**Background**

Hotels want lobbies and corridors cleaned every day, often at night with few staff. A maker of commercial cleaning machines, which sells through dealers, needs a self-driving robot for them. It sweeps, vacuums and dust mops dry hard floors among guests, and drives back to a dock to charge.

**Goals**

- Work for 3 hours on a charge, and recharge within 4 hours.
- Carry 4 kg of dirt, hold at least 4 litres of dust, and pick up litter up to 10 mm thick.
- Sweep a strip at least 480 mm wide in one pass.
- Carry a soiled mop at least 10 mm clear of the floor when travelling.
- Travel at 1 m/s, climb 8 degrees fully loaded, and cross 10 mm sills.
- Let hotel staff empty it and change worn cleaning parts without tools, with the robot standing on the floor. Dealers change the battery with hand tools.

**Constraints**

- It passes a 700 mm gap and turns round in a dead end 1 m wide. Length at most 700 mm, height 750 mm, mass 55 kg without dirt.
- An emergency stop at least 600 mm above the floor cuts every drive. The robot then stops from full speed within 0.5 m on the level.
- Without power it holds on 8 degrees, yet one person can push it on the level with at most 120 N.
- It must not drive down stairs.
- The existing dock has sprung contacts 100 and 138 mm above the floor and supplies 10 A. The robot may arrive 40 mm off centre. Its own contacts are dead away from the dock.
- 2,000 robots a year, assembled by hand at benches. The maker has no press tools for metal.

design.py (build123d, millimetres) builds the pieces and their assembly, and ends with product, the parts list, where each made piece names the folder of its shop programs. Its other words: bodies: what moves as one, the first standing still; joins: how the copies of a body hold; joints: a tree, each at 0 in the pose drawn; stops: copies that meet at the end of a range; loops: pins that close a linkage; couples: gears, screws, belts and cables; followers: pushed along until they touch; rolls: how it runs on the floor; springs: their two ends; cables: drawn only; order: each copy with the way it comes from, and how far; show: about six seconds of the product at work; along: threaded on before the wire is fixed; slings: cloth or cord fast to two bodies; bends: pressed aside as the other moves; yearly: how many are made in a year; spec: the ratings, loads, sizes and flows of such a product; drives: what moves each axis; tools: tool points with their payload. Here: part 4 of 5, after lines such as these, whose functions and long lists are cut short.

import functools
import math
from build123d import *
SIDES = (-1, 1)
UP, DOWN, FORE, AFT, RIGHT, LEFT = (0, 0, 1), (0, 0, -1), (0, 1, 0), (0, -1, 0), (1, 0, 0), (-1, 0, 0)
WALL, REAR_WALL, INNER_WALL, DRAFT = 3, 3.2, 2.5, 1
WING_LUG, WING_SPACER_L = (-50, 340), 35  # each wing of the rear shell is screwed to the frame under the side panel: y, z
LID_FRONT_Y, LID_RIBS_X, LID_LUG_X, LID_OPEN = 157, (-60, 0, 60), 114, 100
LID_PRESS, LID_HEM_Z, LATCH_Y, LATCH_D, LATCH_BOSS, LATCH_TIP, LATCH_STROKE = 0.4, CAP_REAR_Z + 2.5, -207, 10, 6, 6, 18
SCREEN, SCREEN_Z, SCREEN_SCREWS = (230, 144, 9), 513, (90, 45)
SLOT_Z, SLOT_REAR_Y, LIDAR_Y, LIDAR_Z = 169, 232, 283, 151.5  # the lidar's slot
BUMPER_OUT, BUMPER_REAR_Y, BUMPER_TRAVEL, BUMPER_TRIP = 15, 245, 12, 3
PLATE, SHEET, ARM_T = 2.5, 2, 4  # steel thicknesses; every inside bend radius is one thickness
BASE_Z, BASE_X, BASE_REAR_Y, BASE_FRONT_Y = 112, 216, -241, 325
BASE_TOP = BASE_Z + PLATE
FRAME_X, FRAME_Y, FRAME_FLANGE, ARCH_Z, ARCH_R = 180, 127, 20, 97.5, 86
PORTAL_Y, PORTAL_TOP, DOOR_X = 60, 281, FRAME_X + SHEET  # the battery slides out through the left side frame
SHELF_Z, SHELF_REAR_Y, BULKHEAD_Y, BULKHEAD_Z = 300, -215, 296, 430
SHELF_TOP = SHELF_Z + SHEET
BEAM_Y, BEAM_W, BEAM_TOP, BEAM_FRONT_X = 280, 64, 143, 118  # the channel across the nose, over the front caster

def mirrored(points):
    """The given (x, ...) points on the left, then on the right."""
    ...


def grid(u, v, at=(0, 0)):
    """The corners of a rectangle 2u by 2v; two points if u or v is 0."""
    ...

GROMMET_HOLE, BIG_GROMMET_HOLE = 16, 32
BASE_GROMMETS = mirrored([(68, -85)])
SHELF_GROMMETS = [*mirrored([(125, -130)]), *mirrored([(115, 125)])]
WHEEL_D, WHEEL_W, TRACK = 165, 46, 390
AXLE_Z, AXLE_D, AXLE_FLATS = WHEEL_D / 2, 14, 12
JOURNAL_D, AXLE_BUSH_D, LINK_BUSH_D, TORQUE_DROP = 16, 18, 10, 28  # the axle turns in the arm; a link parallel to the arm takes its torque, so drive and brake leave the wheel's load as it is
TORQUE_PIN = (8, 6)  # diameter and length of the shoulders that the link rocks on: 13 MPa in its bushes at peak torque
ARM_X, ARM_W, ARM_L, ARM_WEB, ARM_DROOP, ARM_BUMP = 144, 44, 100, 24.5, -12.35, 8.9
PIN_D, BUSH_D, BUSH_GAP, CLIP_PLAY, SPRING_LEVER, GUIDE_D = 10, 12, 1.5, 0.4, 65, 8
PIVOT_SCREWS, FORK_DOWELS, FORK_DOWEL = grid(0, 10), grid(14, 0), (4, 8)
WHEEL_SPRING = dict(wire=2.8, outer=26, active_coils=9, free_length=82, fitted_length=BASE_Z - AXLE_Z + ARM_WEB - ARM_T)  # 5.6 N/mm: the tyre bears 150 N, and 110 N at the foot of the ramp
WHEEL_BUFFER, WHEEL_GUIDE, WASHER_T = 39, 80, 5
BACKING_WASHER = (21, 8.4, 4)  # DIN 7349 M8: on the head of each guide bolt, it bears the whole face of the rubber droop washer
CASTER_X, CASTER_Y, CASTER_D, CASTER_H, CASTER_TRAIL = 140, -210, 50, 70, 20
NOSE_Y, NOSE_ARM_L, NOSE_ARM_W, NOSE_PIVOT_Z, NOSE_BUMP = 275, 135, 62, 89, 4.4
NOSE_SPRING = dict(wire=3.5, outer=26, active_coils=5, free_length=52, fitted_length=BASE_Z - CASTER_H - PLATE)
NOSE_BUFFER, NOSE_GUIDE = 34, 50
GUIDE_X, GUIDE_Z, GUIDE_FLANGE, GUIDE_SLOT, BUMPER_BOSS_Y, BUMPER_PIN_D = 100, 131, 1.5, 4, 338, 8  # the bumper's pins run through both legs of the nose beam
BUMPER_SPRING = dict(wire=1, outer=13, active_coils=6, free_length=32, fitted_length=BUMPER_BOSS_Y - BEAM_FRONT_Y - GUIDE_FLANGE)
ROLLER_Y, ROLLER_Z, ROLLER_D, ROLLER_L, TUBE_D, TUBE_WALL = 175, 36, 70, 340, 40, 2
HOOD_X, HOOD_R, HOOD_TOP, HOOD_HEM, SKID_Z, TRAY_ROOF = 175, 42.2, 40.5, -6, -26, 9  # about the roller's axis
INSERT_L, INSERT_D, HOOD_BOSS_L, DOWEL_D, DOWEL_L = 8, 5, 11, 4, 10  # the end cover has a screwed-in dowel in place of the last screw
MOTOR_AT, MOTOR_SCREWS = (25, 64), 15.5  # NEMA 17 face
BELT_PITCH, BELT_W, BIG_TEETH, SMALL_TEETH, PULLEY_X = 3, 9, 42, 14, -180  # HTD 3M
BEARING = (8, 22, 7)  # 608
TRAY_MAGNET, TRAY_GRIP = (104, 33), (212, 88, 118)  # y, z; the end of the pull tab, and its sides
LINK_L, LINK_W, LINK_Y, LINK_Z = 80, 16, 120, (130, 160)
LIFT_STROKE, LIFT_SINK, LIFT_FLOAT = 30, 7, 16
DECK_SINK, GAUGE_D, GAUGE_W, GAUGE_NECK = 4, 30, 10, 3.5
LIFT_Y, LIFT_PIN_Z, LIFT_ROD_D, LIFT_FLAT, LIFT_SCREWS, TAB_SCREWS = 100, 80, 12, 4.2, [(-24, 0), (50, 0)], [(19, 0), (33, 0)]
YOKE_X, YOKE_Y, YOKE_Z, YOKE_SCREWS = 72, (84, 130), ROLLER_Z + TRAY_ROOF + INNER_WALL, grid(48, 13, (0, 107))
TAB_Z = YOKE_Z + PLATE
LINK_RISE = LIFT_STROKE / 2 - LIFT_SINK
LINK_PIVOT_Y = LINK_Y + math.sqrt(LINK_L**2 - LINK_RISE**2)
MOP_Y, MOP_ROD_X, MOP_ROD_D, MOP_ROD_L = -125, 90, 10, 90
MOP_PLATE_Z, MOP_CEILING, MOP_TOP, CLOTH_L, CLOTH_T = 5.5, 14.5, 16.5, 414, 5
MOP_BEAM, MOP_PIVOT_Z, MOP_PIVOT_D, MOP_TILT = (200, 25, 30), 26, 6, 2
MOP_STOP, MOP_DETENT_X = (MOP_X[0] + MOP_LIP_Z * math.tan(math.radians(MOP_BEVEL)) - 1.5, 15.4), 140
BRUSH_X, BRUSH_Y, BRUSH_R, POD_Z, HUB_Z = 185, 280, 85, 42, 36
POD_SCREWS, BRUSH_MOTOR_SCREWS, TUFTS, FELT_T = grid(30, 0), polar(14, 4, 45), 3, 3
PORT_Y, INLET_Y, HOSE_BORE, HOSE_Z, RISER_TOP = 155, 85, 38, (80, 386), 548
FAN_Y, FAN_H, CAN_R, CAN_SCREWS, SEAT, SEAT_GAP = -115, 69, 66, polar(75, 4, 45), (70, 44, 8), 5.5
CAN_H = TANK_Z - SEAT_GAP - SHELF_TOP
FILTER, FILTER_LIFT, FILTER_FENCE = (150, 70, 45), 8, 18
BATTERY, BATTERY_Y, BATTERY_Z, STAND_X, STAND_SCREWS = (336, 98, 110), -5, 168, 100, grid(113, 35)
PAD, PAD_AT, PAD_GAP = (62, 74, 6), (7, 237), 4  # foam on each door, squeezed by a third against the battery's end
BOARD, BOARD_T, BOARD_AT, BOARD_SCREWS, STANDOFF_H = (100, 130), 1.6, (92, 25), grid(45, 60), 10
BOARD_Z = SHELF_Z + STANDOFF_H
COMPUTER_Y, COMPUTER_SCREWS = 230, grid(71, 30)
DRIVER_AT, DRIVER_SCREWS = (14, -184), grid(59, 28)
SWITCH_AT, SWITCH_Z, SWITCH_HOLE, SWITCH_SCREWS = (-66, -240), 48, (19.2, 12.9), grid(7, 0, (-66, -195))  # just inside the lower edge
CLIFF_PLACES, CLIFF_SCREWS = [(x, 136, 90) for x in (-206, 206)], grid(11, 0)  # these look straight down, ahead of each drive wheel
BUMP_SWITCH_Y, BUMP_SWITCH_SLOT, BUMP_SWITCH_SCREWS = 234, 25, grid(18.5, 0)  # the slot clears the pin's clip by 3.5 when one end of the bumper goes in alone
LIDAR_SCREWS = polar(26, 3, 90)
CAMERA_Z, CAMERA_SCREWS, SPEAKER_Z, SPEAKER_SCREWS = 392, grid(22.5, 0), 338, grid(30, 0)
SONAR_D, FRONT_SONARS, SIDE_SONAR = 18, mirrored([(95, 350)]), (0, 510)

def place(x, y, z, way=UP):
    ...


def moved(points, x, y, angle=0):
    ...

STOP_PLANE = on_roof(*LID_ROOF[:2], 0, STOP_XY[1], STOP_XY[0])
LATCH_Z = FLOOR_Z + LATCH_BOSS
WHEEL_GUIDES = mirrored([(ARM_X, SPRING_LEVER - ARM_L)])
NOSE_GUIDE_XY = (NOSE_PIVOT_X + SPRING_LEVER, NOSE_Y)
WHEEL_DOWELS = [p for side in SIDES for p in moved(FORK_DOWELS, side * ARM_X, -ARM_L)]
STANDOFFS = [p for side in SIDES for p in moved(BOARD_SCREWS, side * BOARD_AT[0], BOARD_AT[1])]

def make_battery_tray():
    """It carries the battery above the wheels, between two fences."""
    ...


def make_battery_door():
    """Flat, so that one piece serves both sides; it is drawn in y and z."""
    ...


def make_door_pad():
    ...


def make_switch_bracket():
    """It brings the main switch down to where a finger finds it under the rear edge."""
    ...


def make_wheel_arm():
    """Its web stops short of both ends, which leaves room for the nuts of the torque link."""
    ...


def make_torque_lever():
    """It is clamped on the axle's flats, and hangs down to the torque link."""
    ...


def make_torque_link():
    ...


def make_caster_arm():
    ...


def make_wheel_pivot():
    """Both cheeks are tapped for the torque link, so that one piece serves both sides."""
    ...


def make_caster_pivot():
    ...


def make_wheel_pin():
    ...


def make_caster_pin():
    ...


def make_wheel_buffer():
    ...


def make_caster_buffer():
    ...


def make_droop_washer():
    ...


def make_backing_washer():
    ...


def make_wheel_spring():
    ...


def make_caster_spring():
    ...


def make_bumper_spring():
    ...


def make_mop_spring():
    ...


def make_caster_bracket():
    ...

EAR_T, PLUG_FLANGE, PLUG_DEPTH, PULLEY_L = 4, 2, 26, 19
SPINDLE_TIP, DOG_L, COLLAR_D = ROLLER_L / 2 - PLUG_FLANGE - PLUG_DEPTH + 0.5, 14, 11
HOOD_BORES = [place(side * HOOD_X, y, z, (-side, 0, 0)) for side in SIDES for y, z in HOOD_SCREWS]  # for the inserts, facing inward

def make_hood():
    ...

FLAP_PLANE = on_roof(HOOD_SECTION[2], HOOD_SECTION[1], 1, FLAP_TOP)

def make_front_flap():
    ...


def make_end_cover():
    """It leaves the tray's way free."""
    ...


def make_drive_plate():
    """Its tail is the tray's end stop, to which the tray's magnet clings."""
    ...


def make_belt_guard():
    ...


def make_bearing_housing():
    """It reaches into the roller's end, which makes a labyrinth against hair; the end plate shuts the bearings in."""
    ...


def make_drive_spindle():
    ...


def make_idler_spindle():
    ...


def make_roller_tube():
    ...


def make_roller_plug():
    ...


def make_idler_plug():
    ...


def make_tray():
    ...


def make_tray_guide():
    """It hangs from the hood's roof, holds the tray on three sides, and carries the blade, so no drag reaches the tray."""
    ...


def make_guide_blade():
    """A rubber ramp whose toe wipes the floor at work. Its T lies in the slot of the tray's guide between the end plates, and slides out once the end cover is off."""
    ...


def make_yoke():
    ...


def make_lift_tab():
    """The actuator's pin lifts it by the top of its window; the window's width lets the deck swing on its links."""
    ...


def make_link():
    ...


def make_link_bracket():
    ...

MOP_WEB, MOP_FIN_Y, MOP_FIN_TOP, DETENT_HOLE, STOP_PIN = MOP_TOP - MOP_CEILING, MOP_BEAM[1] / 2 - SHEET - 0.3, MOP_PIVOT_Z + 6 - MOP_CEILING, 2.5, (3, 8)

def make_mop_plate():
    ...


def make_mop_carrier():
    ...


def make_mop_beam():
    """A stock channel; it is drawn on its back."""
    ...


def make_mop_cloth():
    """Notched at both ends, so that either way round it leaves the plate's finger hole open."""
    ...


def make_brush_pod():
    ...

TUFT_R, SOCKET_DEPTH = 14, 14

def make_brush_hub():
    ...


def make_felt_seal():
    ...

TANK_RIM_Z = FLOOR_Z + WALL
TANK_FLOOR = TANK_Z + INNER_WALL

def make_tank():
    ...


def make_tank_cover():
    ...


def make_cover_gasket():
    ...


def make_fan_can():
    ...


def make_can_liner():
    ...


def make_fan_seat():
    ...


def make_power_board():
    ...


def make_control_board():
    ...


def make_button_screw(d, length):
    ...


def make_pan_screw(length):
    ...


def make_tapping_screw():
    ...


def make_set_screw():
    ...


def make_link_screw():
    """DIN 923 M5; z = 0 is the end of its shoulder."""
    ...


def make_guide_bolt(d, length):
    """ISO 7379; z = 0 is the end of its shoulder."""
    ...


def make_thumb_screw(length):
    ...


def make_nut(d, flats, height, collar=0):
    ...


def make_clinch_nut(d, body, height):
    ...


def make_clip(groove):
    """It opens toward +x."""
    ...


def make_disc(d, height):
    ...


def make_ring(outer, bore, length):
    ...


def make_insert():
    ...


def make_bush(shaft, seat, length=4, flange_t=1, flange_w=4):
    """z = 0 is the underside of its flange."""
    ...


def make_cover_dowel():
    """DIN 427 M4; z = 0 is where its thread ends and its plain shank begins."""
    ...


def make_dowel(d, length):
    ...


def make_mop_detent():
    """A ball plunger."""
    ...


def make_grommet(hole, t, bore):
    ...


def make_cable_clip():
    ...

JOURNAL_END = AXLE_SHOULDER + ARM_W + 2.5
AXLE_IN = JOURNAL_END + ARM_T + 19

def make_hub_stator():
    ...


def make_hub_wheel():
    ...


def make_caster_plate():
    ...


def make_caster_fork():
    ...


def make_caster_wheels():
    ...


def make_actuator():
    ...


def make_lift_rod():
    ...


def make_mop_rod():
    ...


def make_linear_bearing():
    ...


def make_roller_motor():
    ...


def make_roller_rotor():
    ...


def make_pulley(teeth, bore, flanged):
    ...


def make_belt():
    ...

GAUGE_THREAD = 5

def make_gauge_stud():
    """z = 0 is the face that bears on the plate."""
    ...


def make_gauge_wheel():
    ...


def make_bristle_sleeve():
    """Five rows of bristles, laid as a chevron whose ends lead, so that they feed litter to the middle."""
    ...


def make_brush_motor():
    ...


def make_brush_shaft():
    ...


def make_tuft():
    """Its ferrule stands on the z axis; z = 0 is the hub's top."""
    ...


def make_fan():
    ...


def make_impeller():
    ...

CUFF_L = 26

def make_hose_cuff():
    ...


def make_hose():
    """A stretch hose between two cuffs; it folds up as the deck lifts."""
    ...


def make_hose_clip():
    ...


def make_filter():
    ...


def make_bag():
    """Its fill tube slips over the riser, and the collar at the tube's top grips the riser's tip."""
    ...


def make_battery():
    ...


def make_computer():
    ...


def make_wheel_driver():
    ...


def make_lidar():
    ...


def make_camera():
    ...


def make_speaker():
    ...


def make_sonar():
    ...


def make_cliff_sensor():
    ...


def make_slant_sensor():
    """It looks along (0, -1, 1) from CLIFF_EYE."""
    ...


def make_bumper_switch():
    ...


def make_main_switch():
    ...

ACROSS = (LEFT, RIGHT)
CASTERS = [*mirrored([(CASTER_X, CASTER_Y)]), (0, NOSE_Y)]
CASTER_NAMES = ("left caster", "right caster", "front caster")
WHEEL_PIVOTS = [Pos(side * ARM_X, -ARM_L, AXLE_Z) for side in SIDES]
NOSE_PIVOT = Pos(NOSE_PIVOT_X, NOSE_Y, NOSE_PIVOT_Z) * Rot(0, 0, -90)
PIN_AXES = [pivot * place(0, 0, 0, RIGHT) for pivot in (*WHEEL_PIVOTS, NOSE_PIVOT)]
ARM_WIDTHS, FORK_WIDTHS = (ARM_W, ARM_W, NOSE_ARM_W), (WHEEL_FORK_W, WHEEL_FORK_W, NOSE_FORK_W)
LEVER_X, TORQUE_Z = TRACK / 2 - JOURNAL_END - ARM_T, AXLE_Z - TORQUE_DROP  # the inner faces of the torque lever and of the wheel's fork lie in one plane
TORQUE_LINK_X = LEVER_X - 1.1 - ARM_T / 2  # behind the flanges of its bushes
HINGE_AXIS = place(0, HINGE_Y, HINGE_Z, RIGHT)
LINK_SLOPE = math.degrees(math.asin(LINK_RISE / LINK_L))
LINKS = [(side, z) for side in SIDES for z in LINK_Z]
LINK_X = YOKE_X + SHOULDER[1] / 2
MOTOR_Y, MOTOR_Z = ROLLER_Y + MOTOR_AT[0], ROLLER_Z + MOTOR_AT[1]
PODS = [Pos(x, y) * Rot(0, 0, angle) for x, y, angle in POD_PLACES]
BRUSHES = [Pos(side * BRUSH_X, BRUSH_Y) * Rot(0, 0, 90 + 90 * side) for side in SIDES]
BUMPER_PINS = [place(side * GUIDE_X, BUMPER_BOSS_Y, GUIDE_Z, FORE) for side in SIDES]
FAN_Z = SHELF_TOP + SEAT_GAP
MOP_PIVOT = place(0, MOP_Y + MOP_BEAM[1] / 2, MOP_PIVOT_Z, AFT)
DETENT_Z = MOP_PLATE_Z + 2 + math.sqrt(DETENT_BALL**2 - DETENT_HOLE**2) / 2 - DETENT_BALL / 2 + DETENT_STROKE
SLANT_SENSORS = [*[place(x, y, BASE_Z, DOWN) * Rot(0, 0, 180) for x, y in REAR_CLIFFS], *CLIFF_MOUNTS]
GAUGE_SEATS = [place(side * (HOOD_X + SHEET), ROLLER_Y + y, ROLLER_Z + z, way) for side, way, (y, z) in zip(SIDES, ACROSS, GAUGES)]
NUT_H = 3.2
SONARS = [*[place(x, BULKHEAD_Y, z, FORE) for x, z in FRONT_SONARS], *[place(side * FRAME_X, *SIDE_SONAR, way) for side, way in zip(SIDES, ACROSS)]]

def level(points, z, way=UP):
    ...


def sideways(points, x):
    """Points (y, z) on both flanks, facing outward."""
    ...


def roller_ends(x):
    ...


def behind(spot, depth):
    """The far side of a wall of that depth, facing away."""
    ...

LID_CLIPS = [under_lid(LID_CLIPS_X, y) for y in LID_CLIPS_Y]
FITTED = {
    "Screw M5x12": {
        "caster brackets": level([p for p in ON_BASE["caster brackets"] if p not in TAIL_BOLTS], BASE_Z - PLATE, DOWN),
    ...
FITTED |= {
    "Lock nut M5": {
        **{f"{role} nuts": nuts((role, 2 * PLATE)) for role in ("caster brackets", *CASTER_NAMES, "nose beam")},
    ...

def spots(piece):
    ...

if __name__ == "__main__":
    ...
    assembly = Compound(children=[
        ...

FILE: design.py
        *[spot * Pos(0, 0, -BUMPER_SPRING["fitted_length"]) * make_bumper_spring() for spot in BUMPER_PINS],  # Bumper spring
        *[spot * make_bumper_switch() for spot in level(mirrored([(GUIDE_X, BUMP_SWITCH_Y)]), BASE_TOP)],  # Bumper switch
        *[spot * make_wheel_pivot() for spot in WHEEL_PIVOTS],  # Wheel pivot
        *[spot * make_dowel(*FORK_DOWEL) for spot in level(WHEEL_DOWELS, BASE_Z - ARM_T)],  # Fork dowel
        *[spot * make_wheel_arm() for spot in WHEEL_PIVOTS],  # Wheel arm
        *[spot * make_wheel_pin() for spot in PIN_AXES[:2]],  # Wheel pin
        *[axis * flip * Pos(0, 0, width / 2) * make_bush(PIN_D, BUSH_D) for axis, width in zip(PIN_AXES, ARM_WIDTHS) for flip in (Rot(180, 0, 0), Pos())],  # Pivot bush
        *[spot * make_hub_stator() for spot in sideways([(0, AXLE_Z)], TRACK / 2)],  # Hub stator
        *[spot * make_hub_wheel() for spot in sideways([(0, AXLE_Z)], TRACK / 2)],  # Drive wheel
        *[place(side * ARM_X + end * ARM_W / 2, 0, AXLE_Z, way) * make_bush(JOURNAL_D, AXLE_BUSH_D) for side in SIDES for end, way in zip(SIDES, ACROSS)],  # Axle bush
        *[place(x, 0, AXLE_Z, RIGHT) * make_torque_lever() for x in (-LEVER_X - ARM_T, LEVER_X)],  # Torque lever
        *[place(side * TORQUE_LINK_X - ARM_T / 2, -ARM_L / 2, TORQUE_Z, RIGHT) * make_torque_link() for side in SIDES],  # Torque link
        *[place(side * (TORQUE_LINK_X + ARM_T / 2), y, TORQUE_Z, way) * make_bush(TORQUE_PIN[0], LINK_BUSH_D, 4.8, 1, 3.5) for side, way in zip(SIDES, ACROSS) for y in (0, -ARM_L)],  # Link bush
        *[behind(spot, 0) * make_nut(AXLE_D, 21, 12.8, 4.2) for spot in sideways([(0, AXLE_Z)], LEVER_X)],  # Axle nut
        *[spot * make_wheel_spring() for spot in level(WHEEL_GUIDES, BASE_Z - WHEEL_SPRING["fitted_length"])],  # Wheel spring
        *[spot * make_wheel_buffer() for spot in level(WHEEL_GUIDES, BASE_Z - WHEEL_BUFFER)],  # Wheel buffer
        *[spot * make_guide_bolt(GUIDE_D, WHEEL_GUIDE) for spot in level(WHEEL_GUIDES, BASE_Z, DOWN)],  # Wheel guide bolt
        *[spot * make_backing_washer() for spot in (*level(WHEEL_GUIDES, BASE_Z - WHEEL_GUIDE), place(*NOSE_GUIDE_XY, BASE_Z - NOSE_GUIDE))],  # Backing washer
        *[spot * make_droop_washer() for spot in (*level(WHEEL_GUIDES, BASE_Z - WHEEL_GUIDE + BACKING_WASHER[2]), place(*NOSE_GUIDE_XY, CASTER_H - WASHER_T))],  # Droop washer
        NOSE_PIVOT * make_caster_pivot(),  # Caster pivot-1
        NOSE_PIVOT * make_caster_arm(),  # Caster arm-1
        PIN_AXES[2] * make_caster_pin(),  # Caster pin-1
        Pos(*NOSE_GUIDE_XY, BASE_Z - NOSE_SPRING["fitted_length"]) * make_caster_spring(),  # Caster spring-1
        Pos(*NOSE_GUIDE_XY, BASE_Z - NOSE_BUFFER) * make_caster_buffer(),  # Caster buffer-1
        place(*NOSE_GUIDE_XY, BASE_Z, DOWN) * make_guide_bolt(GUIDE_D, NOSE_GUIDE),  # Caster guide bolt-1
        *[spot * make_caster_bracket() for spot in level(CASTERS[:2], CASTER_H)],  # Caster bracket
        *[spot * make_caster_plate() for spot in level(CASTERS, 0)],  # Caster plate
        *[spot * make_caster_fork() for spot in level(CASTERS, 0)],  # Caster fork
        *[spot * make_caster_wheels() for spot in level(moved(CASTERS, 0, -CASTER_TRAIL), CASTER_D / 2, RIGHT)],  # Caster wheels
        Pos(0, ROLLER_Y, ROLLER_Z) * make_hood(),  # Hood-1
        *[Pos(0, ROLLER_Y, ROLLER_Z) * behind(spot, 0) * make_insert() for spot in HOOD_BORES],  # Insert
        Pos(0, ROLLER_Y, ROLLER_Z) * behind(HOOD_BORES[-1], 0) * make_cover_dowel(),  # Cover dowel-1
        Pos(0, ROLLER_Y, ROLLER_Z) * FLAP_PLANE.location * make_front_flap(),  # Front flap-1
        place(-HOOD_X - SHEET, ROLLER_Y, ROLLER_Z, RIGHT) * make_drive_plate(),  # Drive plate-1
        place(HOOD_X, ROLLER_Y, ROLLER_Z, RIGHT) * make_end_cover(),  # End cover-1
        *[spot * make_gauge_stud() for spot in GAUGE_SEATS],  # Gauge stud
        *[spot * Pos(0, 0, GAUGE_NECK) * make_gauge_wheel() for spot in GAUGE_SEATS],  # Gauge wheel
        *[spot * Rot(0, 0, 90 - 90 * side) * make_bearing_housing() for side, spot in zip(SIDES, roller_ends(HOOD_X))],  # Bearing housing
        *[spot * Pos(0, 0, -k * BEARING[2]) * make_ring(BEARING[1], 13, BEARING[2]) for spot in roller_ends(HOOD_X) for k in (2, 1)],  # Bearing outer ring
        *[spot * Pos(0, 0, -k * BEARING[2]) * make_ring(12.5, BEARING[0], BEARING[2]) for spot in roller_ends(HOOD_X) for k in (2, 1)],  # Bearing inner ring
        roller_ends(SPINDLE_TIP)[0] * make_drive_spindle(),  # Drive spindle-1
        roller_ends(SPINDLE_TIP)[1] * make_idler_spindle(),  # Idler spindle-1
        place(PLUG_FLANGE - ROLLER_L / 2, ROLLER_Y, ROLLER_Z, RIGHT) * make_roller_tube(),  # Roller tube-1
        roller_ends(ROLLER_L / 2 - PLUG_FLANGE)[0] * make_roller_plug(),  # Roller plug-1
        roller_ends(ROLLER_L / 2 - PLUG_FLANGE)[1] * make_idler_plug(),  # Idler plug-1
        place(0, ROLLER_Y, ROLLER_Z, RIGHT) * make_bristle_sleeve(),  # Roller bristles-1
        place(-HOOD_X, MOTOR_Y, MOTOR_Z, RIGHT) * make_roller_motor(),  # Roller motor-1
        place(-HOOD_X, MOTOR_Y, MOTOR_Z, RIGHT) * make_roller_rotor(),  # Roller motor shaft-1
        place(PULLEY_X, ROLLER_Y, ROLLER_Z, RIGHT) * make_pulley(BIG_TEETH, BEARING[0], False),  # Roller pulley-1
        place(PULLEY_X, MOTOR_Y, MOTOR_Z, RIGHT) * make_pulley(SMALL_TEETH, 5, True),  # Motor pulley-1
        place(PULLEY_X - 1.5, ROLLER_Y, ROLLER_Z, RIGHT) * make_belt(),  # Belt-1
        place(-HOOD_X - SHEET, ROLLER_Y, ROLLER_Z, RIGHT) * make_belt_guard(),  # Belt guard-1
        Pos() * make_tray(),  # Tray-1
        place(-HOOD_X, *TRAY_MAGNET, RIGHT) * make_disc(10, 3),  # Magnet-1
        Pos() * make_tray_guide(),  # Tray guide-1
        Pos() * make_guide_blade(),  # Guide blade-1
        Pos(0, 0, YOKE_Z) * make_yoke(),  # Yoke-1
        *[Pos(0, y, TAB_Z) * make_lift_tab() for y in (LIFT_Y, MOP_Y)],  # Lift tab
        Pos(0, 0, BASE_TOP) * make_link_bracket(),  # Link bracket-1
        *[place(side * LINK_X - PLATE / 2, (LINK_Y + LINK_PIVOT_Y) / 2, z + LINK_RISE / 2, RIGHT) * Rot(0, 0, LINK_SLOPE) * make_link() for side, z in LINKS],  # Link
        Pos(0, LIFT_Y, BASE_TOP) * make_actuator(),  # Deck actuator-1
        Pos(0, LIFT_Y, BASE_TOP) * make_lift_rod(),  # Deck actuator rod-1
        Pos(0, MOP_Y, BASE_TOP) * make_actuator(),  # Mop actuator-1
        Pos(0, MOP_Y, BASE_TOP) * make_lift_rod(),  # Mop actuator rod-1
        *[Pos(side * MOP_ROD_X, MOP_Y, BASE_TOP) * make_linear_bearing() for side in SIDES],  # Linear bearing
        *[Pos(side * MOP_ROD_X, MOP_Y, TAB_Z) * make_mop_rod() for side in SIDES],  # Mop guide rod
        *[Pos(side * MOP_ROD_X, MOP_Y, TAB_Z) * make_mop_spring() for side in SIDES],  # Mop spring
        place(0, MOP_Y, TAB_Z, DOWN) * make_mop_beam(),  # Mop beam-1
        MOP_PIVOT * make_guide_bolt(MOP_PIVOT_D, MOP_BEAM[1]),  # Mop pivot bolt-1
        Pos(0, MOP_Y, MOP_CEILING) * make_mop_carrier(),  # Mop carrier-1
        Pos(MOP_STOP[0], MOP_Y + MOP_STOP[1], MOP_TOP - STOP_PIN[1]) * make_dowel(*STOP_PIN),  # Mop stop-1
        Pos(MOP_DETENT_X, MOP_Y, DETENT_Z) * make_mop_detent(),  # Mop detent-1
        Pos(0, MOP_Y, MOP_PLATE_Z) * make_mop_plate(),  # Mop plate-1
        Pos(0, MOP_Y, MOP_PLATE_Z - CLOTH_T) * make_mop_cloth(),  # Mop cloth-1
        *[pod * Pos(0, 0, BASE_Z) * make_brush_pod() for pod in PODS],  # Brush pod
        *[pod * Pos(0, 0, POD_Z + INNER_WALL) * make_brush_motor() for pod in PODS],  # Brush motor
        *[pod * Pos(0, 0, POD_Z - FELT_T) * make_felt_seal() for pod in PODS],  # Felt seal
        *[brush * Pos(0, 0, POD_Z + INNER_WALL) * make_brush_shaft() for brush in BRUSHES],  # Brush shaft
        *[brush * Pos(0, 0, HUB_Z) * make_brush_hub() for brush in BRUSHES],  # Brush hub
        *[brush * Pos(0, 0, HUB_Z - SOCKET_DEPTH - 3) * make_disc(8, 3) for brush in BRUSHES],  # Hub magnet
        *[brush * Rot(0, 0, 360 / TUFTS * k) * Pos(TUFT_R, 0, HUB_Z) * make_tuft() for brush in BRUSHES for k in range(TUFTS)],  # Tuft
        Pos() * make_hose(),  # Hose-1
        *[Pos(0, y, z) * make_hose_cuff() for y, z in ((PORT_Y, HOSE_Z[0]), (INLET_Y, HOSE_Z[1] - CUFF_L))],  # Hose cuff
        *[Pos(0, y, z) * make_hose_clip() for y, z in ((PORT_Y, HOSE_Z[0] + 6), (INLET_Y, HOSE_Z[1] - 16))],  # Hose clip
        Pos() * make_tank(),  # Tank-1
        Pos(0, 0, TANK_RIM_Z) * make_cover_gasket(),  # Cover gasket-1
        Pos() * make_tank_cover(),  # Tank cover-1
        Pos(0, 0, TANK_FLOOR) * make_bag(),  # Dust bag-1
        Pos(0, 0, TANK_FLOOR + FILTER_LIFT) * make_filter(),  # Filter-1
        Pos(0, FAN_Y, SHELF_TOP) * make_fan_can(),  # Fan can-1
        Pos(0, FAN_Y, SHELF_TOP) * make_can_liner(),  # Can liner-1
        *[Pos(0, FAN_Y, z) * make_fan_seat() for z in (SHELF_TOP, SHELF_TOP + CAN_H - INNER_WALL - SEAT[2], SHELF_TOP + CAN_H)],  # Fan seat
        Pos(0, FAN_Y, FAN_Z) * make_fan(),  # Fan-1
        Pos(0, FAN_Y, FAN_Z) * make_impeller(),  # Impeller-1
        Pos(0, BATTERY_Y, BASE_TOP) * make_battery_tray(),  # Battery tray-1
        Pos(0, BATTERY_Y, BATTERY_Z) * make_battery(),  # Battery-1
        *[place(x, 0, 0, RIGHT) * make_battery_door() for x in (-DOOR_X, FRAME_X)],  # Battery door
        *[spot * make_door_pad() for spot in sideways([PAD_AT], FRAME_X - PAD[2])],  # Door pad
        Pos(-BOARD_AT[0], BOARD_AT[1], BOARD_Z) * make_power_board(),  # Power board-1
        Pos(*BOARD_AT, BOARD_Z) * make_control_board(),  # Control board-1
        *[spot * make_ring(4.2, 3, STANDOFF_H) for spot in level(STANDOFFS, SHELF_Z)],  # Standoff
        Pos(0, COMPUTER_Y, SHELF_TOP) * make_computer(),  # Computer-1
        Pos(*DRIVER_AT, BASE_TOP) * make_wheel_driver(),  # Wheel driver-1
        Pos() * make_switch_bracket(),  # Switch bracket-1
        place(*SWITCH_AT, SWITCH_Z, DOWN) * make_main_switch(),  # Main switch-1
        Pos(0, LIDAR_Y, LIDAR_Z) * make_lidar(),  # Lidar-1
        place(0, BULKHEAD_Y, CAMERA_Z, FORE) * make_camera(),  # Camera-1
        place(0, BULKHEAD_Y, SPEAKER_Z, FORE) * make_speaker(),  # Speaker-1
        *[spot * make_sonar() for spot in SONARS],  # Sonar
        *[behind(spot, SHEET) * make_nut(SONAR_D, 24, 4) for spot in SONARS],  # Sonar nut
        *[Pos(x, y, BASE_Z) * Rot(0, 0, angle) * make_cliff_sensor() for x, y, angle in CLIFF_PLACES],  # Cliff sensor
        *[spot * make_slant_sensor() for spot in SLANT_SENSORS],  # Slant sensor
        *[spot * make_grommet(GROMMET_HOLE, PLATE, 7) for spot in level(BASE_GROMMETS, BASE_Z)],  # Base grommet
        *[spot * make_grommet(BIG_GROMMET_HOLE, SHEET, 28) for spot in level(SHELF_GROMMETS, SHELF_Z)],  # Shelf grommet
        Pos(0, FAN_Y, SHELF_Z) * make_grommet(GROMMET_HOLE, SHEET, 5),  # Fan grommet-1
        *[spot * make_cable_clip() for spot in LID_CLIPS],  # Cable clip
        *[spot * make_button_screw(5, 12) for spot in spots("Screw M5x12")],  # Screw M5x12
        *[spot * make_button_screw(5, 16) for spot in spots("Screw M5x16")],  # Screw M5x16
        *[spot * make_button_screw(4, 8) for spot in spots("Screw M4x8")],  # Screw M4x8
        *[spot * make_button_screw(4, 10) for spot in spots("Screw M4x10")],  # Screw M4x10
        *[spot * make_button_screw(4, 16) for spot in spots("Screw M4x16")],  # Screw M4x16
        *[spot * make_pan_screw(6) for spot in spots("Screw M3x6")],  # Screw M3x6
        *[spot * make_tapping_screw() for spot in spots("Shell screw")],  # Shell screw
        *[spot * make_link_screw() for spot in spots("Link screw")],  # Link screw
        *[spot * make_guide_bolt(*TORQUE_PIN) for spot in spots("Torque screw")],  # Torque screw
        *[spot * make_set_screw() for spot in spots("Set screw")],  # Set screw
        *[spot * make_thumb_screw(16) for spot in spots("Thumb screw")],  # Thumb screw
        *[spot * make_thumb_screw(10) for spot in spots("Cover screw")],  # Cover screw
        *[spot * make_nut(4, 7, NUT_H) for spot in spots("Contact nut")],  # Contact nut
        *[spot * make_nut(6, 10, 5.2, 1.8) for spot in spots("Guide nut")],  # Guide nut
        *[spot * make_clip(8) for spot in spots("Pivot clip")],  # Pivot clip
        *[spot * make_clip(6) for spot in spots("Shaft clip")],  # Shaft clip
        *[spot * make_nut(5, 8, 4.7, 1.5) for spot in spots("Lock nut M5")],  # Lock nut M5
        *[spot * make_nut(4, 7, NUT_H, 1.8) for spot in spots("Lock nut M4")],  # Lock nut M4
        *[spot * make_nut(5, 8, 2.5) for spot in spots("Jam nut")],  # Jam nut
        *[spot * make_clinch_nut(4, 7.9, 2) for spot in spots("Clinch nut M4")],  # Clinch nut M4
        *[spot * make_clinch_nut(3, 6.3, 1.5) for spot in spots("Clinch nut M3")],  # Clinch nut M3
        *[spot * make_clinch_nut(5, 8.7, 2) for spot in spots("Clinch nut M5")],  # Clinch nut M5
    ])


# ---- The product

WHITE, BLACK, GREY, ZINC, RUBBER = "#f5f5f3 plastic", "#1f2124 plastic", "#5c6066 plastic", "zinc steel", "black rubber"
STEEL = "mild steel S235"
MADE = {
    ("PC-ABS", WHITE): ["Rear shell", "Front shell", "Left panel", "Right panel", "Left skirt", "Right skirt", "Bumper"],
    ("PC-ABS", BLACK): ["Cap", "Lid"],
    ("ABS", BLACK): ["Apron", "Lidar deck", "Belt guard", "Fan can"],
    ("ABS", GREY): ["Tank", "Tank cover", "Tray"],
    ("PA6-GF30", BLACK): ["Hood", "Roller plug", "Idler plug", "Brush pod", "Brush hub"],
    ("acetal (POM)", BLACK): ["Bumper guide"],
    ("PC V0", WHITE): ["Contact carrier"],
    ("PC", "#14101c plastic"): ["Dock window"],
    ("brass C260", "nickel"): ["Charging strip"],
    ("aluminium 6063-T6", "aluminium"): ["Rail", "Mop plate", "Mop carrier", "Mop beam", "Tray guide", "Roller tube"],
    ("aluminium 6061-T6", "aluminium"): ["Bearing housing"],
    (STEEL, ZINC): ["Base plate", "Side frame", "Nose beam", "Nose stay", "Shelf", "Top plate", "Shell bracket", "Battery tray", "Battery door", "Switch bracket", "Wheel arm", "Wheel pivot",
                    "Torque lever", "Torque link", "Caster arm", "Caster pivot", "Caster bracket", "Drive plate", "End cover", "Yoke", "Lift tab", "Link", "Link bracket", "Tail stay", "Shelf stay"],
    ("stainless steel 303", "stainless steel"): ["Wheel pin", "Caster pin", "Hinge rod", "Bumper pin", "Drive spindle", "Idler spindle"],
    ("spring steel", ZINC): ["Wheel spring", "Caster spring", "Bumper spring", "Mop spring"],
    ("rubber NBR", RUBBER): ["Wheel buffer", "Caster buffer", "Droop washer", "Guide blade", "Front flap"],
    ("foam", "dark grey foam"): ["Cover gasket", "Fan seat", "Can liner", "Door pad", "Bumper pad"],
    ("felt", "grey felt"): ["Felt seal"],
    ("fabric", "#3f74b8 fabric"): ["Mop cloth"],
    ("FR4", "green plastic"): ["Power board", "Control board"],
}

STANDARD = {
    "Screw M5x12": "ISO7380 M5x12", "Screw M5x16": "ISO7380 M5x16", "Screw M4x8": "ISO7380 M4x8", "Screw M4x10": "ISO7380 M4x10", "Screw M4x16": "ISO7380 M4x16", "Screw M3x6": "ISO7045 M3x6",
    "Shell screw": "TAPPING 4.2x13", "Set screw": "ISO4026 M3x4", "Contact stud": "STUD M4x20", "Standoff": "STANDOFF M3x10", "Insert": "INSERT M4x8",
    "Contact nut": "ISO4032 M4", "Guide nut": "ISO7040 M6", "Axle nut": "ISO10511 M14x1.5", "Button nut": "ISO4035 M8x0.75",
    "Lock nut M5": "ISO7040 M5", "Lock nut M4": "ISO10511 M4", "Jam nut": "ISO4035 M5", "Clinch nut M4": "CLINCH M4", "Clinch nut M3": "CLINCH M3", "Clinch nut M5": "CLINCH M5",
    "Pivot clip": "DIN6799 8", "Shaft clip": "DIN6799 6", "Bearing outer ring": "BEARING 608", "Bearing inner ring": "BEARING 608",
    "Magnet": "MAGNET 10x3", "Hub magnet": "MAGNET 8x3", "Mop stop": "ISO2338 3x8", "Fork dowel": "ISO2338 4x8", "Main switch": "SWITCH rocker",
}
HUB_MOTOR = "hub motor 6.5 inch, brushless 24 V 150 W, 5 N m rated, 12 peak, with spring-applied 4 N m brake, Hall sensors, 1024-line encoder and solid tyre"
CASTER = "twin-wheel swivel castor 50 mm, 300 N, plate 70 x 50"
ROLLER_MOTOR = "brushless motor 42 mm, 24 V 60 W, 0.19 N m at 3000 rpm, with built-in driver"
BRUSH_MOTOR = "DC gear motor 37 mm, 24 V 10 W, 30:1, 0.4 N m at 130 rpm"
DECK_ACTUATOR = "linear actuator 24 V 10 W, 150 N, 30 mm stroke, self-locking, with limit switches"
MOP_ACTUATOR = "linear actuator 24 V 6 W, 80 N, 30 mm stroke, self-locking, with limit switches"
FAN = "brushless vacuum motor with fan, 24 V 150 W, 18000 rpm, with built-in driver"
STOP = "emergency stop switch 22 mm, latching, 30 mm head, two normally closed contacts, 30 V 3 A"
GAUGE = "ball-bearing roller 30 x 10 with a polyurethane tyre, on an M5 stud with thread lock"
LATCH = "push-to-open latch for a 10 mm hole, 18 mm stroke, 10 N"
PITCH = {3: 0.5, 4: 0.7, 5: 0.8, 6: 1, 8: 0.75, 14: 1.5, 18: 1, 22: 1.5}


def thread(male, d, start, end):
    return {"male": male, "d": d, "pitch": PITCH[d], "from": list(start), "to": list(end)}


def male(d, z0, z1):
    return [thread(True, d, (0, 0, z0), (0, 0, z1))]


def tapped(d, z0, z1, points=((0, 0),)):
    return [thread(False, d, (x, y, z0), (x, y, z1)) for x, y in points]


def unit(name, material, finish, grams, threads=None, **more):
    return {"bought": name, "material": material, "finish": finish, "grams": grams, **({"threads": threads} if threads else {}), **more}


def pulley(teeth, bore, grams):
    z = 3.5 - PULLEY_L
    return unit(f"toothed pulley HTD 3M, {teeth} teeth, {bore} mm bore", "aluminium", "aluminium", grams, [thread(False, 3, (*outer, z), (*inner, z)) for outer, inner in (((bore / 2 + 4, 0), (bore / 2, 0)), ((0, bore / 2 + 4), (0, bore / 2)))])


ROD_EYE = [thread(False, 5, (LIFT_FLAT, 0, LIFT_PIN_Z - BASE_TOP), (-LIFT_ROD_D / 2, 0, LIFT_PIN_Z - BASE_TOP))]
BOUGHT = {
    "Hub stator": unit(HUB_MOTOR, "steel", "steel", 1800, male(AXLE_D, -AXLE_IN, -JOURNAL_END - 2)),
    "Drive wheel": unit(HUB_MOTOR, "aluminium", "#2b2b2d plastic", 1500),
    "Caster plate": unit(CASTER, "steel", ZINC, 110),
    "Caster fork": unit(CASTER, "zinc", "chrome", 110),
    "Caster wheels": unit(CASTER, "PA6", BLACK, 60),
    "Pivot bush": unit("flanged polymer bush 10 x 12 x 5", "acetal (POM)", GREY, 0.5),
    "Axle bush": unit("flanged polymer bush 16 x 18 x 5", "acetal (POM)", GREY, 0.7),
    "Link bush": unit("flanged polymer bush 8 x 10 x 6", "acetal (POM)", GREY, 0.4),
    "Wheel guide bolt": unit("shoulder screw ISO 7379, 8 x 80, M6", "steel", "blackened steel", 39, male(6, 0, -11)),
    "Caster guide bolt": unit("shoulder screw ISO 7379, 8 x 50, M6", "steel", "blackened steel", 27, male(6, 0, -11)),
    "Backing washer": unit("thick washer DIN 7349 M8, 8.4 x 21 x 4", "steel", ZINC, 9),
    "Mop pivot bolt": unit("shoulder screw ISO 7379, 6 x 25, M5", "steel", "blackened steel", 9, male(5, 0, -9.5)),
    "Link screw": unit("shoulder screw DIN 923, M5 x 3", "steel", ZINC, 4, male(5, 0, -7)),
    "Torque screw": unit("hexagon socket shoulder screw 8 x 6, M6", "steel", "blackened steel", 10, male(6, 0, -11)),
    "Thumb screw": unit("captive knurled thumb screw M4 x 16", "steel", ZINC, 9, male(4, 0, -16)),
    "Cover screw": unit("captive knurled thumb screw M4 x 10", "steel", ZINC, 8, male(4, 0, -10)),
    "Cover dowel": unit("headless screw with shank DIN 427, M4 x 10, with thread lock", "steel", ZINC, 1, male(4, 0, -DOWEL_L / 2)),
    "Wing spacer": unit("hexagon spacer M4 x 35, male and female", "steel", ZINC, 11, male(4, 0, -6) + tapped(4, WING_SPACER_L, WING_SPACER_L - 10)),
    "Mop detent": unit("spring plunger M5 x 14 with a 3 mm ball, 8 to 14 N, with thread lock", "stainless steel", "stainless steel", 1.6, male(5, 0, 14)),
    "Roller motor": unit(ROLLER_MOTOR, "steel", "black paint", 600, tapped(3, 0, 6, grid(MOTOR_SCREWS, MOTOR_SCREWS))),
    "Roller motor shaft": unit(ROLLER_MOTOR, "steel", "steel", 13),
    "Roller pulley": pulley(BIG_TEETH, BEARING[0], 34),
    "Motor pulley": pulley(SMALL_TEETH, 5, 6),
    "Belt": unit("toothed belt HTD 225-3M-9", "rubber", RUBBER, 6),
    "Gauge stud": unit(GAUGE, "steel", ZINC, 8, male(5, 0, -GAUGE_THREAD)),
    "Gauge wheel": unit(GAUGE, "steel", GREY, 16),
    "Roller bristles": unit("nylon bristle sleeve 70 x 40 x 336, five chevron rows", "PA6", "#c8442c plastic", 130),
    "Deck actuator": unit(DECK_ACTUATOR, "aluminium", GREY, 320),
    "Deck actuator rod": unit(DECK_ACTUATOR, "stainless steel", "stainless steel", 60, ROD_EYE),
    "Mop actuator": unit(MOP_ACTUATOR, "aluminium", GREY, 300),
    "Mop actuator rod": unit(MOP_ACTUATOR, "stainless steel", "stainless steel", 60, ROD_EYE),
    "Linear bearing": unit("flanged linear ball bearing LMH10UU", "steel", "steel", 52),
    "Mop guide rod": unit("hardened linear shaft 10 g6 x 90, one end tapped M5", "steel", "chrome", 54, tapped(5, 0, 14)),
    "Brush motor": unit(BRUSH_MOTOR, "steel", ZINC, 240, tapped(3, 0, 6, BRUSH_MOTOR_SCREWS)),
    "Brush shaft": unit(BRUSH_MOTOR, "steel", "steel", 8),
    "Tuft": unit("nylon bristle tuft in a 5 mm ferrule", "PA6", BLACK, 2),
    "Hose": unit("polyurethane stretch hose, 38 mm bore", "TPU", GREY, 95),
    "Hose cuff": unit("soft hose cuff, 38 mm", "TPU", BLACK, 8),
    "Hose clip": unit("spring band hose clip 42 mm", "spring steel", ZINC, 11),
    "Dust bag": unit("top-fill nonwoven dust bag, 5 litres, with an inner fill tube and a 35 mm rubber collar", "fabric", "white fabric", 70),
    "Filter": unit("pleated air filter H13, 150 x 70 x 45, in a foam frame", "foam", "white fabric", 70),
    "Fan": unit(FAN, "aluminium", "aluminium", 520),
    "Impeller": unit(FAN, "aluminium", "aluminium", 110),
    "Battery": unit("lithium iron phosphate battery 25.6 V 30 Ah, with protection board, thermistor, and sockets for power and CAN", "ABS", "#26448c plastic", 7000),
    "Computer": unit("navigation computer 12 V 20 W, fanless, with Wi-Fi", "aluminium", "black paint", 620),
    "Wheel driver": unit("dual servo driver for hub motors, 24 V, 2 x 15 A, CAN, with brake terminals", "aluminium", "black paint", 380),
    "Lidar": unit("planar lidar, 25 m, 5 V 2 W, USB", "PC", BLACK, 190, tapped(3, 0, 7, LIDAR_SCREWS)),
    "Camera": unit("depth camera 5 V 2 W, USB", "aluminium", BLACK, 75, tapped(3, 0, 6, CAMERA_SCREWS)),
    "Speaker": unit("speaker 48 mm, 4 ohm 3 W", "steel", BLACK, 45),
    "Sonar": unit("ultrasonic sensor M18, 5 V", "PBT-GF30", BLACK, 25, male(SONAR_D, -21, 0)),
    "Sonar nut": unit("lock nut M18 x 1", "PA6", BLACK, 1.5, tapped(SONAR_D, 0, 4)),
    "Cliff sensor": unit("infrared cliff sensor 5 V, with logic output", "ABS", BLACK, 5),
    "Slant sensor": unit("infrared time-of-flight cliff sensor 5 V, range 1.2 m, in a 45 degree housing", "ABS", BLACK, 6),
    "Bumper switch": unit("slotted photo sensor 5 V, 25 mm slot", "PC", BLACK, 7),
    "Dock sensor": unit("infrared docking receiver with time-of-flight range finder, 5 V", "ABS", BLACK, 6),
    "Screen": unit("touch screen 10.1 inch, 12 V 6 W", "glass", "#0c0d10 plastic", 480, tapped(3, 0, 6.5, grid(*SCREEN_SCREWS))),
    "Stop switch": unit(STOP, "PA6", BLACK, 28, male(22, -20, 0)),
    "Stop button": unit(STOP, "PA6", "#d0201a plastic", 8),
    "Stop nut": unit("lock nut M22 x 1.5", "PA6", BLACK, 2, tapped(22, 0, 5)),
    "Lid latch": unit(LATCH, "PA6", BLACK, 5),
    "Latch plunger": unit(LATCH, "acetal (POM)", BLACK, 1.5),
    "Start button": unit("sealed piezo push button 8 mm, 24 V 0.2 A", "stainless steel", "chrome", 6, male(8, -14, 0)),
    "Ring lug": unit("ring terminal M4, 2.5 mm2", "copper", "tin", 1.5),
    "Base grommet": unit("split strain-relief grommet for a 16 mm hole and a 7 mm cable", "rubber", RUBBER, 1),
    "Fan grommet": unit("split strain-relief grommet for a 16 mm hole and a 5 mm cable", "rubber", RUBBER, 1),
    "Cable clip": unit("self-adhesive cable clip for two 4 mm cables", "PA6", BLACK, 0.4),
    "Shelf grommet": unit("rubber grommet for a 32 mm hole", "rubber", RUBBER, 2),
}


def numbered(piece, *numbers):
    return [f"{piece}-{n}" for n in numbers]


def one(*pieces):
    return [f"{piece}-1" for piece in pieces]


def pair(piece):
    return numbered(piece, 1, 2)


def serving(role):
    """The small parts that serve there: copy, then place."""
    found = {}
    for piece, roles in FITTED.items():
        listed = [(name, spot) for name, places in roles.items() for spot in places]
        found |= {f"{piece}-{k}": spot for k, (name, spot) in enumerate(listed, 1) if name == role}
    return found


def small(*roles):
    return [copy for role in roles for copy in serving(role)]


def put(copies, way, travel):
    return {"put": [copies] if isinstance(copies, str) else copies, "from": [round(v, 4) + 0 for v in way], "travel": travel}


def fit(role, travel=25, comes=UP):
    """The steps that put those small parts in, one step for each way they come from."""
    ways = {}
    for copy, spot in serving(role).items():
        ways.setdefault(tuple(round(v, 4) + 0 for v in (spot * Pos(comes)).position - spot.position), []).append(copy)
    return [put(copies, way, travel) for way, copies in ways.items()]


def group(name, first, steps, way, travel):
    return [{"group": name, "steps": [{"put": [first]}, *steps]}, put(f"@{name}", way, travel)]


def with_nuts(sheet, way, travel, *more):
    """A sheet piece has its clinch nuts pressed in before it goes in."""
    return group(f"{sheet} and nuts", sheet, [*fit(sheet, 5), *more], way, travel)


def bolt(role, travel=25):
    return [*fit(role, travel), *fit(f"{role} nuts", 9)]


def back(way):
    return tuple(-v for v in way)


HANDS = list(zip(("left", "right"), (1, 2), SIDES, ACROSS))
INSERTS = numbered("Insert", *range(1, len(HOOD_BORES) + 1))
LINK_NAMES = [f"{hand} {level} link" for hand in ("left", "right") for level in ("lower", "upper")]


def caster(n):
    return [f"Caster {part}-{n}" for part in ("plate", "fork", "wheels")]


def bearing_end(n, way, spindle, role):
    """A spindle in its two bearings and their housing."""
    rings = [put([f"Bearing outer ring-{k}", f"Bearing inner ring-{k}"], way, 30) for k in (2 * n - 1, 2 * n)]
    return [*rings, put(spindle, back(way), 70), *fit(role, 20, LEFT)]


BODIES = {
    "frame": ["Base plate-1"],
    **{f"{hand} arm": [f"Wheel arm-{n}", *numbered("Pivot bush", 2 * n - 1, 2 * n), *numbered("Axle bush", 2 * n - 1, 2 * n)] for hand, n, *_ in HANDS},
    **{f"{hand} axle": [f"{piece}-{n}" for piece in ("Hub stator", "Torque lever", "Axle nut")] + small(f"{hand} lever pin", f"{hand} lever pin nuts") for hand, n, *_ in HANDS},
    **{f"{hand} torque link": [f"Torque link-{n}", *numbered("Link bush", 2 * n - 1, 2 * n)] for hand, n, *_ in HANDS},
    **{f"{hand} wheel": [f"Drive wheel-{n}"] for hand, n, *_ in HANDS},
    "front arm": ["Caster arm-1", "Caster plate-3", *numbered("Pivot bush", 5, 6), *small("front caster", "front caster nuts")],
    **{f"{name} fork": [f"Caster fork-{n}"] for n, name in enumerate(CASTER_NAMES, 1)},
    **{f"{name} wheels": [f"Caster wheels-{n}"] for n, name in enumerate(CASTER_NAMES, 1)},
    "deck rod": ["Deck actuator rod-1", *small("lift pin")],
    **{name: [f"Link-{n}"] for n, name in enumerate(LINK_NAMES, 1)},
    "deck": [*one("Hood", "Drive plate", "End cover", "Cover dowel", "Front flap", "Roller motor", "Belt", "Belt guard", "Tray", "Magnet", "Tray guide", "Guide blade", "Yoke", "Lift tab"),
             *one("Hose cuff", "Hose clip"), *pair("Bearing housing"), *pair("Gauge stud"), *INSERTS, *numbered("Bearing outer ring", 1, 2, 3, 4),
             *small("drive plate", "end cover", "yoke", "tray guide", "drive housing", "idler housing", "roller motor", "belt guard", "link ends"),
             *small("lift tab", "link ends nuts", "Yoke-1", "Tray guide-1", "Lift tab-1", "Drive plate-1", "End cover-1")],
    **{f"{hand} gauge wheel": [f"Gauge wheel-{n}"] for hand, n, *_ in HANDS},
    "roller": [*one("Roller tube", "Roller bristles", "Drive spindle", "Idler spindle", "Roller pulley", "Roller plug", "Idler plug"), *numbered("Bearing inner ring", 1, 2, 3, 4),
               *small("drive spindle", "idler spindle", "roller pulley")],
    "roller rotor": [*one("Roller motor shaft", "Motor pulley"), *small("motor pulley")],
    "mop rod": ["Mop actuator rod-1", *small("mop pin")],
    "mop beam": [*one("Mop beam", "Mop pivot bolt"), "Lift tab-2", *pair("Mop guide rod"), *small("mop rods", "mop tab", "Lift tab-2", "mop pivot nut")],
    "mop": [*one("Mop carrier", "Mop stop", "Mop detent", "Mop plate", "Mop cloth"), *small("Mop carrier-1")],
    **{f"{hand} brush": [f"Brush shaft-{n}", f"Brush hub-{n}", f"Hub magnet-{n}", *numbered("Tuft", 3 * n - 2, 3 * n - 1, 3 * n)] for hand, n, *_ in HANDS},
    "impeller": ["Impeller-1"],
    "lid": one("Lid", "Stop switch", "Stop nut", "Start button", "Button nut") + numbered("Cable clip", 1, 2, 3),
    "stop button": ["Stop button-1"],
    "lid latch": ["Latch plunger-1"],
    "bumper": ["Bumper-1", *pair("Bumper pin"), *small("bumper", "bumper pins")],
}

JOINS = [
    *[[f"Pivot bush-{k}", arm, "press"] for k, arm in enumerate(["Wheel arm-1"] * 2 + ["Wheel arm-2"] * 2 + ["Caster arm-1"] * 2, 1)],
    *[[f"{bush}-{k}", f"{seat}-{(k + 1) // 2}", "press"] for bush, seat in (("Axle bush", "Wheel arm"), ("Link bush", "Torque link")) for k in range(1, 5)],
    *[[f"Bumper guide-{k}", "Nose beam-1", "snap"] for k in range(1, 5)],
    *[[f"Wheel buffer-{n}", f"Wheel guide bolt-{n}", "press"] for n in (1, 2)], ["Caster buffer-1", "Caster guide bolt-1", "press"],
    *[[f"Droop washer-{n}", guide, "press"] for n, guide in enumerate([*pair("Wheel guide bolt"), "Caster guide bolt-1"], 1)],
    *[[insert, "Hood-1", "press"] for insert in INSERTS],  # knurled and set with heat
    ["Front flap-1", "Hood-1", "glue"], ["Bumper pad-1", "Base plate-1", "glue"],
    *[[nut, sheet, "press"] for sheet in FITTED["Clinch nut M3"] | FITTED["Clinch nut M4"] | FITTED["Clinch nut M5"] for nut in serving(sheet)],
    *[[f"Standoff-{k}", "Shelf-1", "press"] for k in range(1, 9)],
    *[[f"Contact stud-{k}", f"Charging strip-{2 - k % 2}", "press"] for k in range(1, 5)],  # their ribbed heads are clinched flush
    *[[part, "Roller tube-1", "glue"] for part in one("Roller plug", "Idler plug", "Roller bristles")],
    ["Magnet-1", "Tray-1", "glue"], ["Magnet-1", "Drive plate-1", "magnet"],
    *[[f"Fork dowel-{k}", f"Wheel pivot-{(k + 1) // 2}", "press"] for k in range(1, 5)], ["Lid latch-1", "Cap-1", "press"],
    ["Mop stop-1", "Mop carrier-1", "press"], ["Mop detent-1", "Mop plate-1", "snap"],
    ["Mop cloth-1", "Mop plate-1", "glue"],  # it peels off hook tape, and only the tape is glued
    *[[f"Tuft-{k}", f"Brush hub-{(k + 2) // 3}", "glue"] for k in range(1, 7)],
    *[join for n in (1, 2) for join in ([f"Hub magnet-{n}", f"Brush hub-{n}", "glue"], [f"Hub magnet-{n}", f"Brush shaft-{n}", "magnet"], [f"Felt seal-{n}", f"Brush pod-{n}", "glue"])],
    *[join for n, spigot in ((1, "Hood-1"), (2, "Tank-1")) for join in ([f"Hose cuff-{n}", "Hose-1", "glue"], [f"Hose cuff-{n}", spigot, "press"], [f"Hose clip-{n}", f"Hose cuff-{n}", "clamp"])],
    ["Cover gasket-1", "Tank-1", "glue"], ["Dust bag-1", "Tank-1", "press"], ["Filter-1", "Tank-1", "press"],
    ["Fan seat-1", "Shelf-1", "glue"], *[[f"Fan seat-{n}", "Fan can-1", "glue"] for n in (2, 3)], ["Can liner-1", "Fan can-1", "glue"],
    ["Dock window-1", "Contact carrier-1", "glue"], ["Dock sensor-1", "Contact carrier-1", "glue"], ["Main switch-1", "Switch bracket-1", "snap"],
    *[[f"Door pad-{n}", f"Battery door-{n}", "glue"] for n in (1, 2)], *[[f"Cable clip-{n}", "Lid-1", "glue"] for n in (1, 2, 3)], ["Fan grommet-1", "Shelf-1", "snap"],
    *[[f"Base grommet-{n}", "Base plate-1", "snap"] for n in (1, 2)], *[[f"Shelf grommet-{n}", "Shelf-1", "snap"] for n in range(1, 5)],
]


def joint(name, kind, on, moves, at, axis, span=None, **more):
    return {"name": name, "type": kind, "on": on, "moves": moves, "at": list(at), "axis": list(axis), **({"range": list(span)} if span else {}), **more}


LIFT_UP = LIFT_STROKE - LIFT_SINK
JOINTS = [
    *[joint(f"{hand} arm", "hinge", "frame", f"{hand} arm", (side * ARM_X, -ARM_L, AXLE_Z), RIGHT, (ARM_DROOP, ARM_BUMP)) for hand, _, side, _ in HANDS],
    *[joint(f"{hand} axle", "hinge", f"{hand} arm", f"{hand} axle", (side * ARM_X, 0, AXLE_Z), RIGHT) for hand, _, side, _ in HANDS],
    *[joint(f"{hand} torque link", "hinge", "frame", f"{hand} torque link", (side * TORQUE_LINK_X, -ARM_L, TORQUE_Z), RIGHT) for hand, _, side, _ in HANDS],
    *[joint(f"{hand} wheel", "hinge", f"{hand} axle", f"{hand} wheel", (side * TRACK / 2, 0, AXLE_Z), LEFT) for hand, _, side, _ in HANDS],
    joint("front arm", "hinge", "frame", "front arm", NOSE_PIVOT.position, AFT, (0, NOSE_BUMP)),
    *[joint(f"{name} swivel", "hinge", on, f"{name} fork", (x, y, CASTER_H - 9), UP) for name, on, (x, y) in zip(CASTER_NAMES, ("frame", "frame", "front arm"), CASTERS)],
    *[joint(f"{name} wheels", "hinge", f"{name} fork", f"{name} wheels", (x, y - CASTER_TRAIL, CASTER_D / 2), LEFT) for name, (x, y) in zip(CASTER_NAMES, CASTERS)],
    joint("deck lift", "slide", "frame", "deck rod", (0, LIFT_Y, BASE_TOP), UP, (-LIFT_SINK, LIFT_UP)),
    *[joint(name, "hinge", "frame", name, (side * LINK_X, LINK_PIVOT_Y, z + LINK_RISE), LEFT) for name, (side, z) in zip(LINK_NAMES, LINKS)],
    joint("deck", "hinge", LINK_NAMES[0], "deck", (-LINK_X, LINK_Y, LINK_Z[0]), RIGHT),
    joint("roller", "hinge", "deck", "roller", (0, ROLLER_Y, ROLLER_Z), LEFT),
    joint("roller motor", "hinge", "deck", "roller rotor", (-HOOD_X, MOTOR_Y, MOTOR_Z), LEFT),
    *[joint(f"{hand} gauge wheel", "hinge", "deck", f"{hand} gauge wheel", (seat * Pos(0, 0, GAUGE_NECK + GAUGE_W / 2)).position, LEFT) for (hand, *_), seat in zip(HANDS, GAUGE_SEATS)],
    joint("mop lift", "slide", "frame", "mop rod", (0, MOP_Y, BASE_TOP), UP, (-LIFT_SINK, LIFT_UP)),
    joint("mop float", "slide", "mop rod", "mop beam", (0, MOP_Y, LIFT_PIN_Z), UP, (0, LIFT_FLOAT)),
    joint("mop tilt", "hinge", "mop beam", "mop", (0, MOP_Y, MOP_PIVOT_Z), FORE, (-MOP_TILT, MOP_TILT), holds_by="load", after={"mop lift": LIFT_UP}),  # the floor sets it
    *[joint(f"{hand} brush", "hinge", "frame", f"{hand} brush", (side * BRUSH_X, BRUSH_Y, POD_Z), (0, 0, side)) for hand, _, side, _ in HANDS],
    joint("fan", "hinge", "frame", "impeller", (0, FAN_Y, FAN_Z + 30), UP),
    joint("lid", "hinge", "frame", "lid", HINGE_AXIS.position, LEFT, (-LID_PRESS, LID_OPEN), holds_by="hand"),  # shut, it rests on the latch; open, it leans past centre on its stop
    joint("lid latch", "slide", "frame", "lid latch", (0, LATCH_Y, LATCH_Z), UP, (-3, LATCH_STROKE - 3)),
    joint("stop button", "slide", "lid", "stop button", STOP_PLANE.origin, -STOP_PLANE.z_dir, (0, 4), holds_by=["Stop switch-1", "Stop button-1"]),
    joint("bumper", "slide", "frame", "bumper", (0, BEAM_Y, GUIDE_Z), AFT, (0, BUMPER_TRAVEL)),
]

ORDER = [
    {"put": ["Base plate-1"]}, *fit("Base plate-1", 5), put(pair("Base grommet"), UP, 15), put([*pair("Cliff sensor"), *pair("Slant sensor")], DOWN, 30), *fit("cliff sensors"),
    # Rear casters
    *[step for n in (1, 2) for step in group(CASTER_NAMES[n - 1], f"Caster bracket-{n}", [put(caster(n), DOWN, 30), *bolt(CASTER_NAMES[n - 1])], DOWN, 30)], *bolt("caster brackets"),
    *group("nose beam", "Nose beam-1", [put(numbered("Bumper guide", 1, 2), FORE, 10), put(numbered("Bumper guide", 3, 4), AFT, 10)], UP, 40), *bolt("nose beam"), put("Bumper pad-1", FORE, 15),
    # Brush deck, built on the bench and hung on its links
    *group("deck", "Hood-1", [
        put(INSERTS[:3], LEFT, 12), put(INSERTS[3:], RIGHT, 12), put("Cover dowel-1", RIGHT, 12), put("Front flap-1", FORE, 35),
        *with_nuts("Yoke-1", UP, 40), *with_nuts("Lift tab-1", UP, 130), *fit("yoke", 50), *fit("lift tab", 50),
        *with_nuts("Tray guide-1", DOWN, 45), *fit("tray guide", 40),
        *group("drive end", "Bearing housing-1", [
            *bearing_end(1, LEFT, "Drive spindle-1", "drive spindle"), *with_nuts("Drive plate-1", LEFT, 40), *fit("drive housing"),
            put(one("Roller motor", "Roller motor shaft"), RIGHT, 40), *fit("roller motor"),
            put("Roller pulley-1", LEFT, 30), *fit("roller pulley"), put("Motor pulley-1", LEFT, 30), *fit("motor pulley"),
            {"put": ["Belt-1"], "in_place": "wound"},  # it goes on with the small pulley, and the motor's slots tension it
            put("Belt guard-1", LEFT, 40), *fit("belt guard", 35), put(["Gauge stud-1", "Gauge wheel-1"], LEFT, 30)], LEFT, 100), *fit("drive plate", 35)], DOWN, 100),
    put("Link bracket-1", UP, 70), *fit("link bracket", 80),
    put(numbered("Link", 1, 2), LEFT, 25), put(numbered("Link", 3, 4), RIGHT, 25), *bolt("link pivots", 15), *bolt("link ends", 15),
    put(one("Deck actuator", "Deck actuator rod"), UP, 130), *fit("lift pin", 20),
    # Mop lift
    put(one("Mop actuator", "Mop actuator rod"), UP, 130), *fit("lifts", 120), put(pair("Linear bearing"), UP, 40), *bolt("mop bearings"), put(pair("Mop spring"), DOWN, 90),
    *group("mop beam", "Mop beam-1", [*with_nuts("Lift tab-2", UP, 20), *fit("mop tab", 40)], DOWN, 90), *fit("mop pin", 20), put(pair("Mop guide rod"), UP, 120), *fit("mop rods", 50),
    # Sprung arms
    *[step for hand, n, *_ in HANDS for step in group(f"{hand} fork", f"Wheel pivot-{n}", [put(numbered("Fork dowel", 2 * n - 1, 2 * n), UP, 15)], DOWN, 120)],
    put("Caster pivot-1", DOWN, 120), *bolt("wheel pivots", 80), *bolt("caster pivot", 60),
    put([*pair("Wheel buffer"), "Caster buffer-1"], DOWN, 80), put([*pair("Wheel spring"), "Caster spring-1"], DOWN, 80),
    *[step for hand, n, _, way in HANDS for step in group(f"{hand} drive", f"Wheel arm-{n}", [
        put([f"Pivot bush-{2 * n - 1}", f"Axle bush-{2 * n - 1}"], LEFT, 10), put([f"Pivot bush-{2 * n}", f"Axle bush-{2 * n}"], RIGHT, 10),
        put([f"Hub stator-{n}", f"Drive wheel-{n}"], way, 80), put(f"Torque lever-{n}", back(way), 30), put(f"Axle nut-{n}", back(way), 25)], DOWN, 170)],
    *group("front arm", "Caster arm-1", [put("Pivot bush-5", FORE, 10), put("Pivot bush-6", AFT, 10), put(caster(3), DOWN, 30), *bolt("front caster", 70)], DOWN, 110),
    put("Wheel pin-1", LEFT, 110), put("Wheel pin-2", RIGHT, 110), put("Caster pin-1", FORE, 100), *fit("pivot pins", 30, LEFT),
    *[step for hand, n, _, way in HANDS for step in (
        *group(f"{hand} link", f"Torque link-{n}", [put(numbered("Link bush", 2 * n - 1, 2 * n), way, 10)], back(way), 10), *bolt(f"{hand} lever pin"), *bolt(f"{hand} anchor pin"))],
    *[step for n, guide in enumerate([*pair("Wheel guide bolt"), "Caster guide bolt-1"], 1) for step in group(f"guide {n}", guide, [put(f"{kind} washer-{n}", UP, 100) for kind in ("Backing", "Droop")], DOWN, 125)], *fit("guide bolts"),
    # Side brush drives, and what sits on the nose
    *[step for hand, n, *_ in HANDS for step in group(f"{hand} pod", f"Brush pod-{n}", [
        put([f"Brush motor-{n}", f"Brush shaft-{n}"], UP, 100), *fit(f"{hand} brush motor"), put(f"Felt seal-{n}", DOWN, 30)], DOWN, 125)], *fit("pods", 80),
    put(pair("Bumper switch"), UP, 40), *fit("bumper switches", 40),
    put(pair("Bumper spring"), FORE, 40), put(pair("Bumper pin"), FORE, 115), *fit("bumper pins", 25, LEFT),
    *group("lidar deck", "Lidar deck-1", [put("Lidar-1", UP, 50), *fit("lidar", 45)], UP, 110), *fit("lidar deck", 90),
    # Frame and electrics
    put("Wheel driver-1", UP, 110), *fit("driver", 40), put("Battery tray-1", UP, 110), *fit("battery tray", 80),
    *group("hose", "Hose-1", [put("Hose cuff-1", DOWN, 15), put("Hose clip-1", DOWN, 25), put("Hose cuff-2", UP, 15), put("Hose clip-2", UP, 25)], UP, 220),
    *with_nuts("Side frame-1", UP, 280),
    {"group": "shelf", "steps": [
        {"put": ["Shelf-1"]}, *fit("Shelf-1", 5), put(numbered("Standoff", *range(1, 9)), DOWN, 35), put([*numbered("Shelf grommet", 1, 2, 3, 4), "Fan grommet-1"], UP, 15),
        put("Camera-1", FORE, 20), *fit("camera"), put("Speaker-1", FORE, 20), *fit("speaker", 40), put(numbered("Slant sensor", 3, 4), FORE, 30), *fit("front cliff sensors", 30),
        put(pair("Sonar"), FORE, 30), put(pair("Sonar nut"), AFT, 30), put(one("Power board", "Control board", "Computer"), UP, 50), *fit("boards"), *fit("computer", 50),
        put("Fan seat-1", UP, 50), put(one("Fan", "Impeller"), UP, 50),
        *group("fan can", "Fan can-1", [put("Fan seat-2", DOWN, 90), put("Can liner-1", DOWN, 80), put("Fan seat-3", UP, 15)], UP, 90), *fit("fan can", 90)]},
    {"put": ["@shelf"], "path": [[3, 0, 0], [0, 0, 280]]},
    {"group": "right frame", "steps": [{"put": ["Side frame-2"]}, *fit("Side frame-2", 5)]}, {"put": ["@right frame"], "path": [[0, 0, 5], [70, 0, 0]]},
    *fit("feet"), *fit("shelf", 60),
    *[put([f"{piece}-{n}" for piece in ("Nose stay", "Tail stay", "Shelf stay", "Wing spacer")], way, 80) for _, n, _, way in HANDS], *fit("stay feet", 110), *fit("stay heads", 30),
    *fit("tail toes", 30), *bolt("tail feet", 30), *fit("tail heads", 30), *fit("shelf stay feet", 30), *fit("shelf stay heads", 30),
    *[{"put": [nut], "path": [[0, 0, -15], [side * 80, 0, 0]]} for nut, side in zip(small("shelf stay feet nuts"), SIDES)],
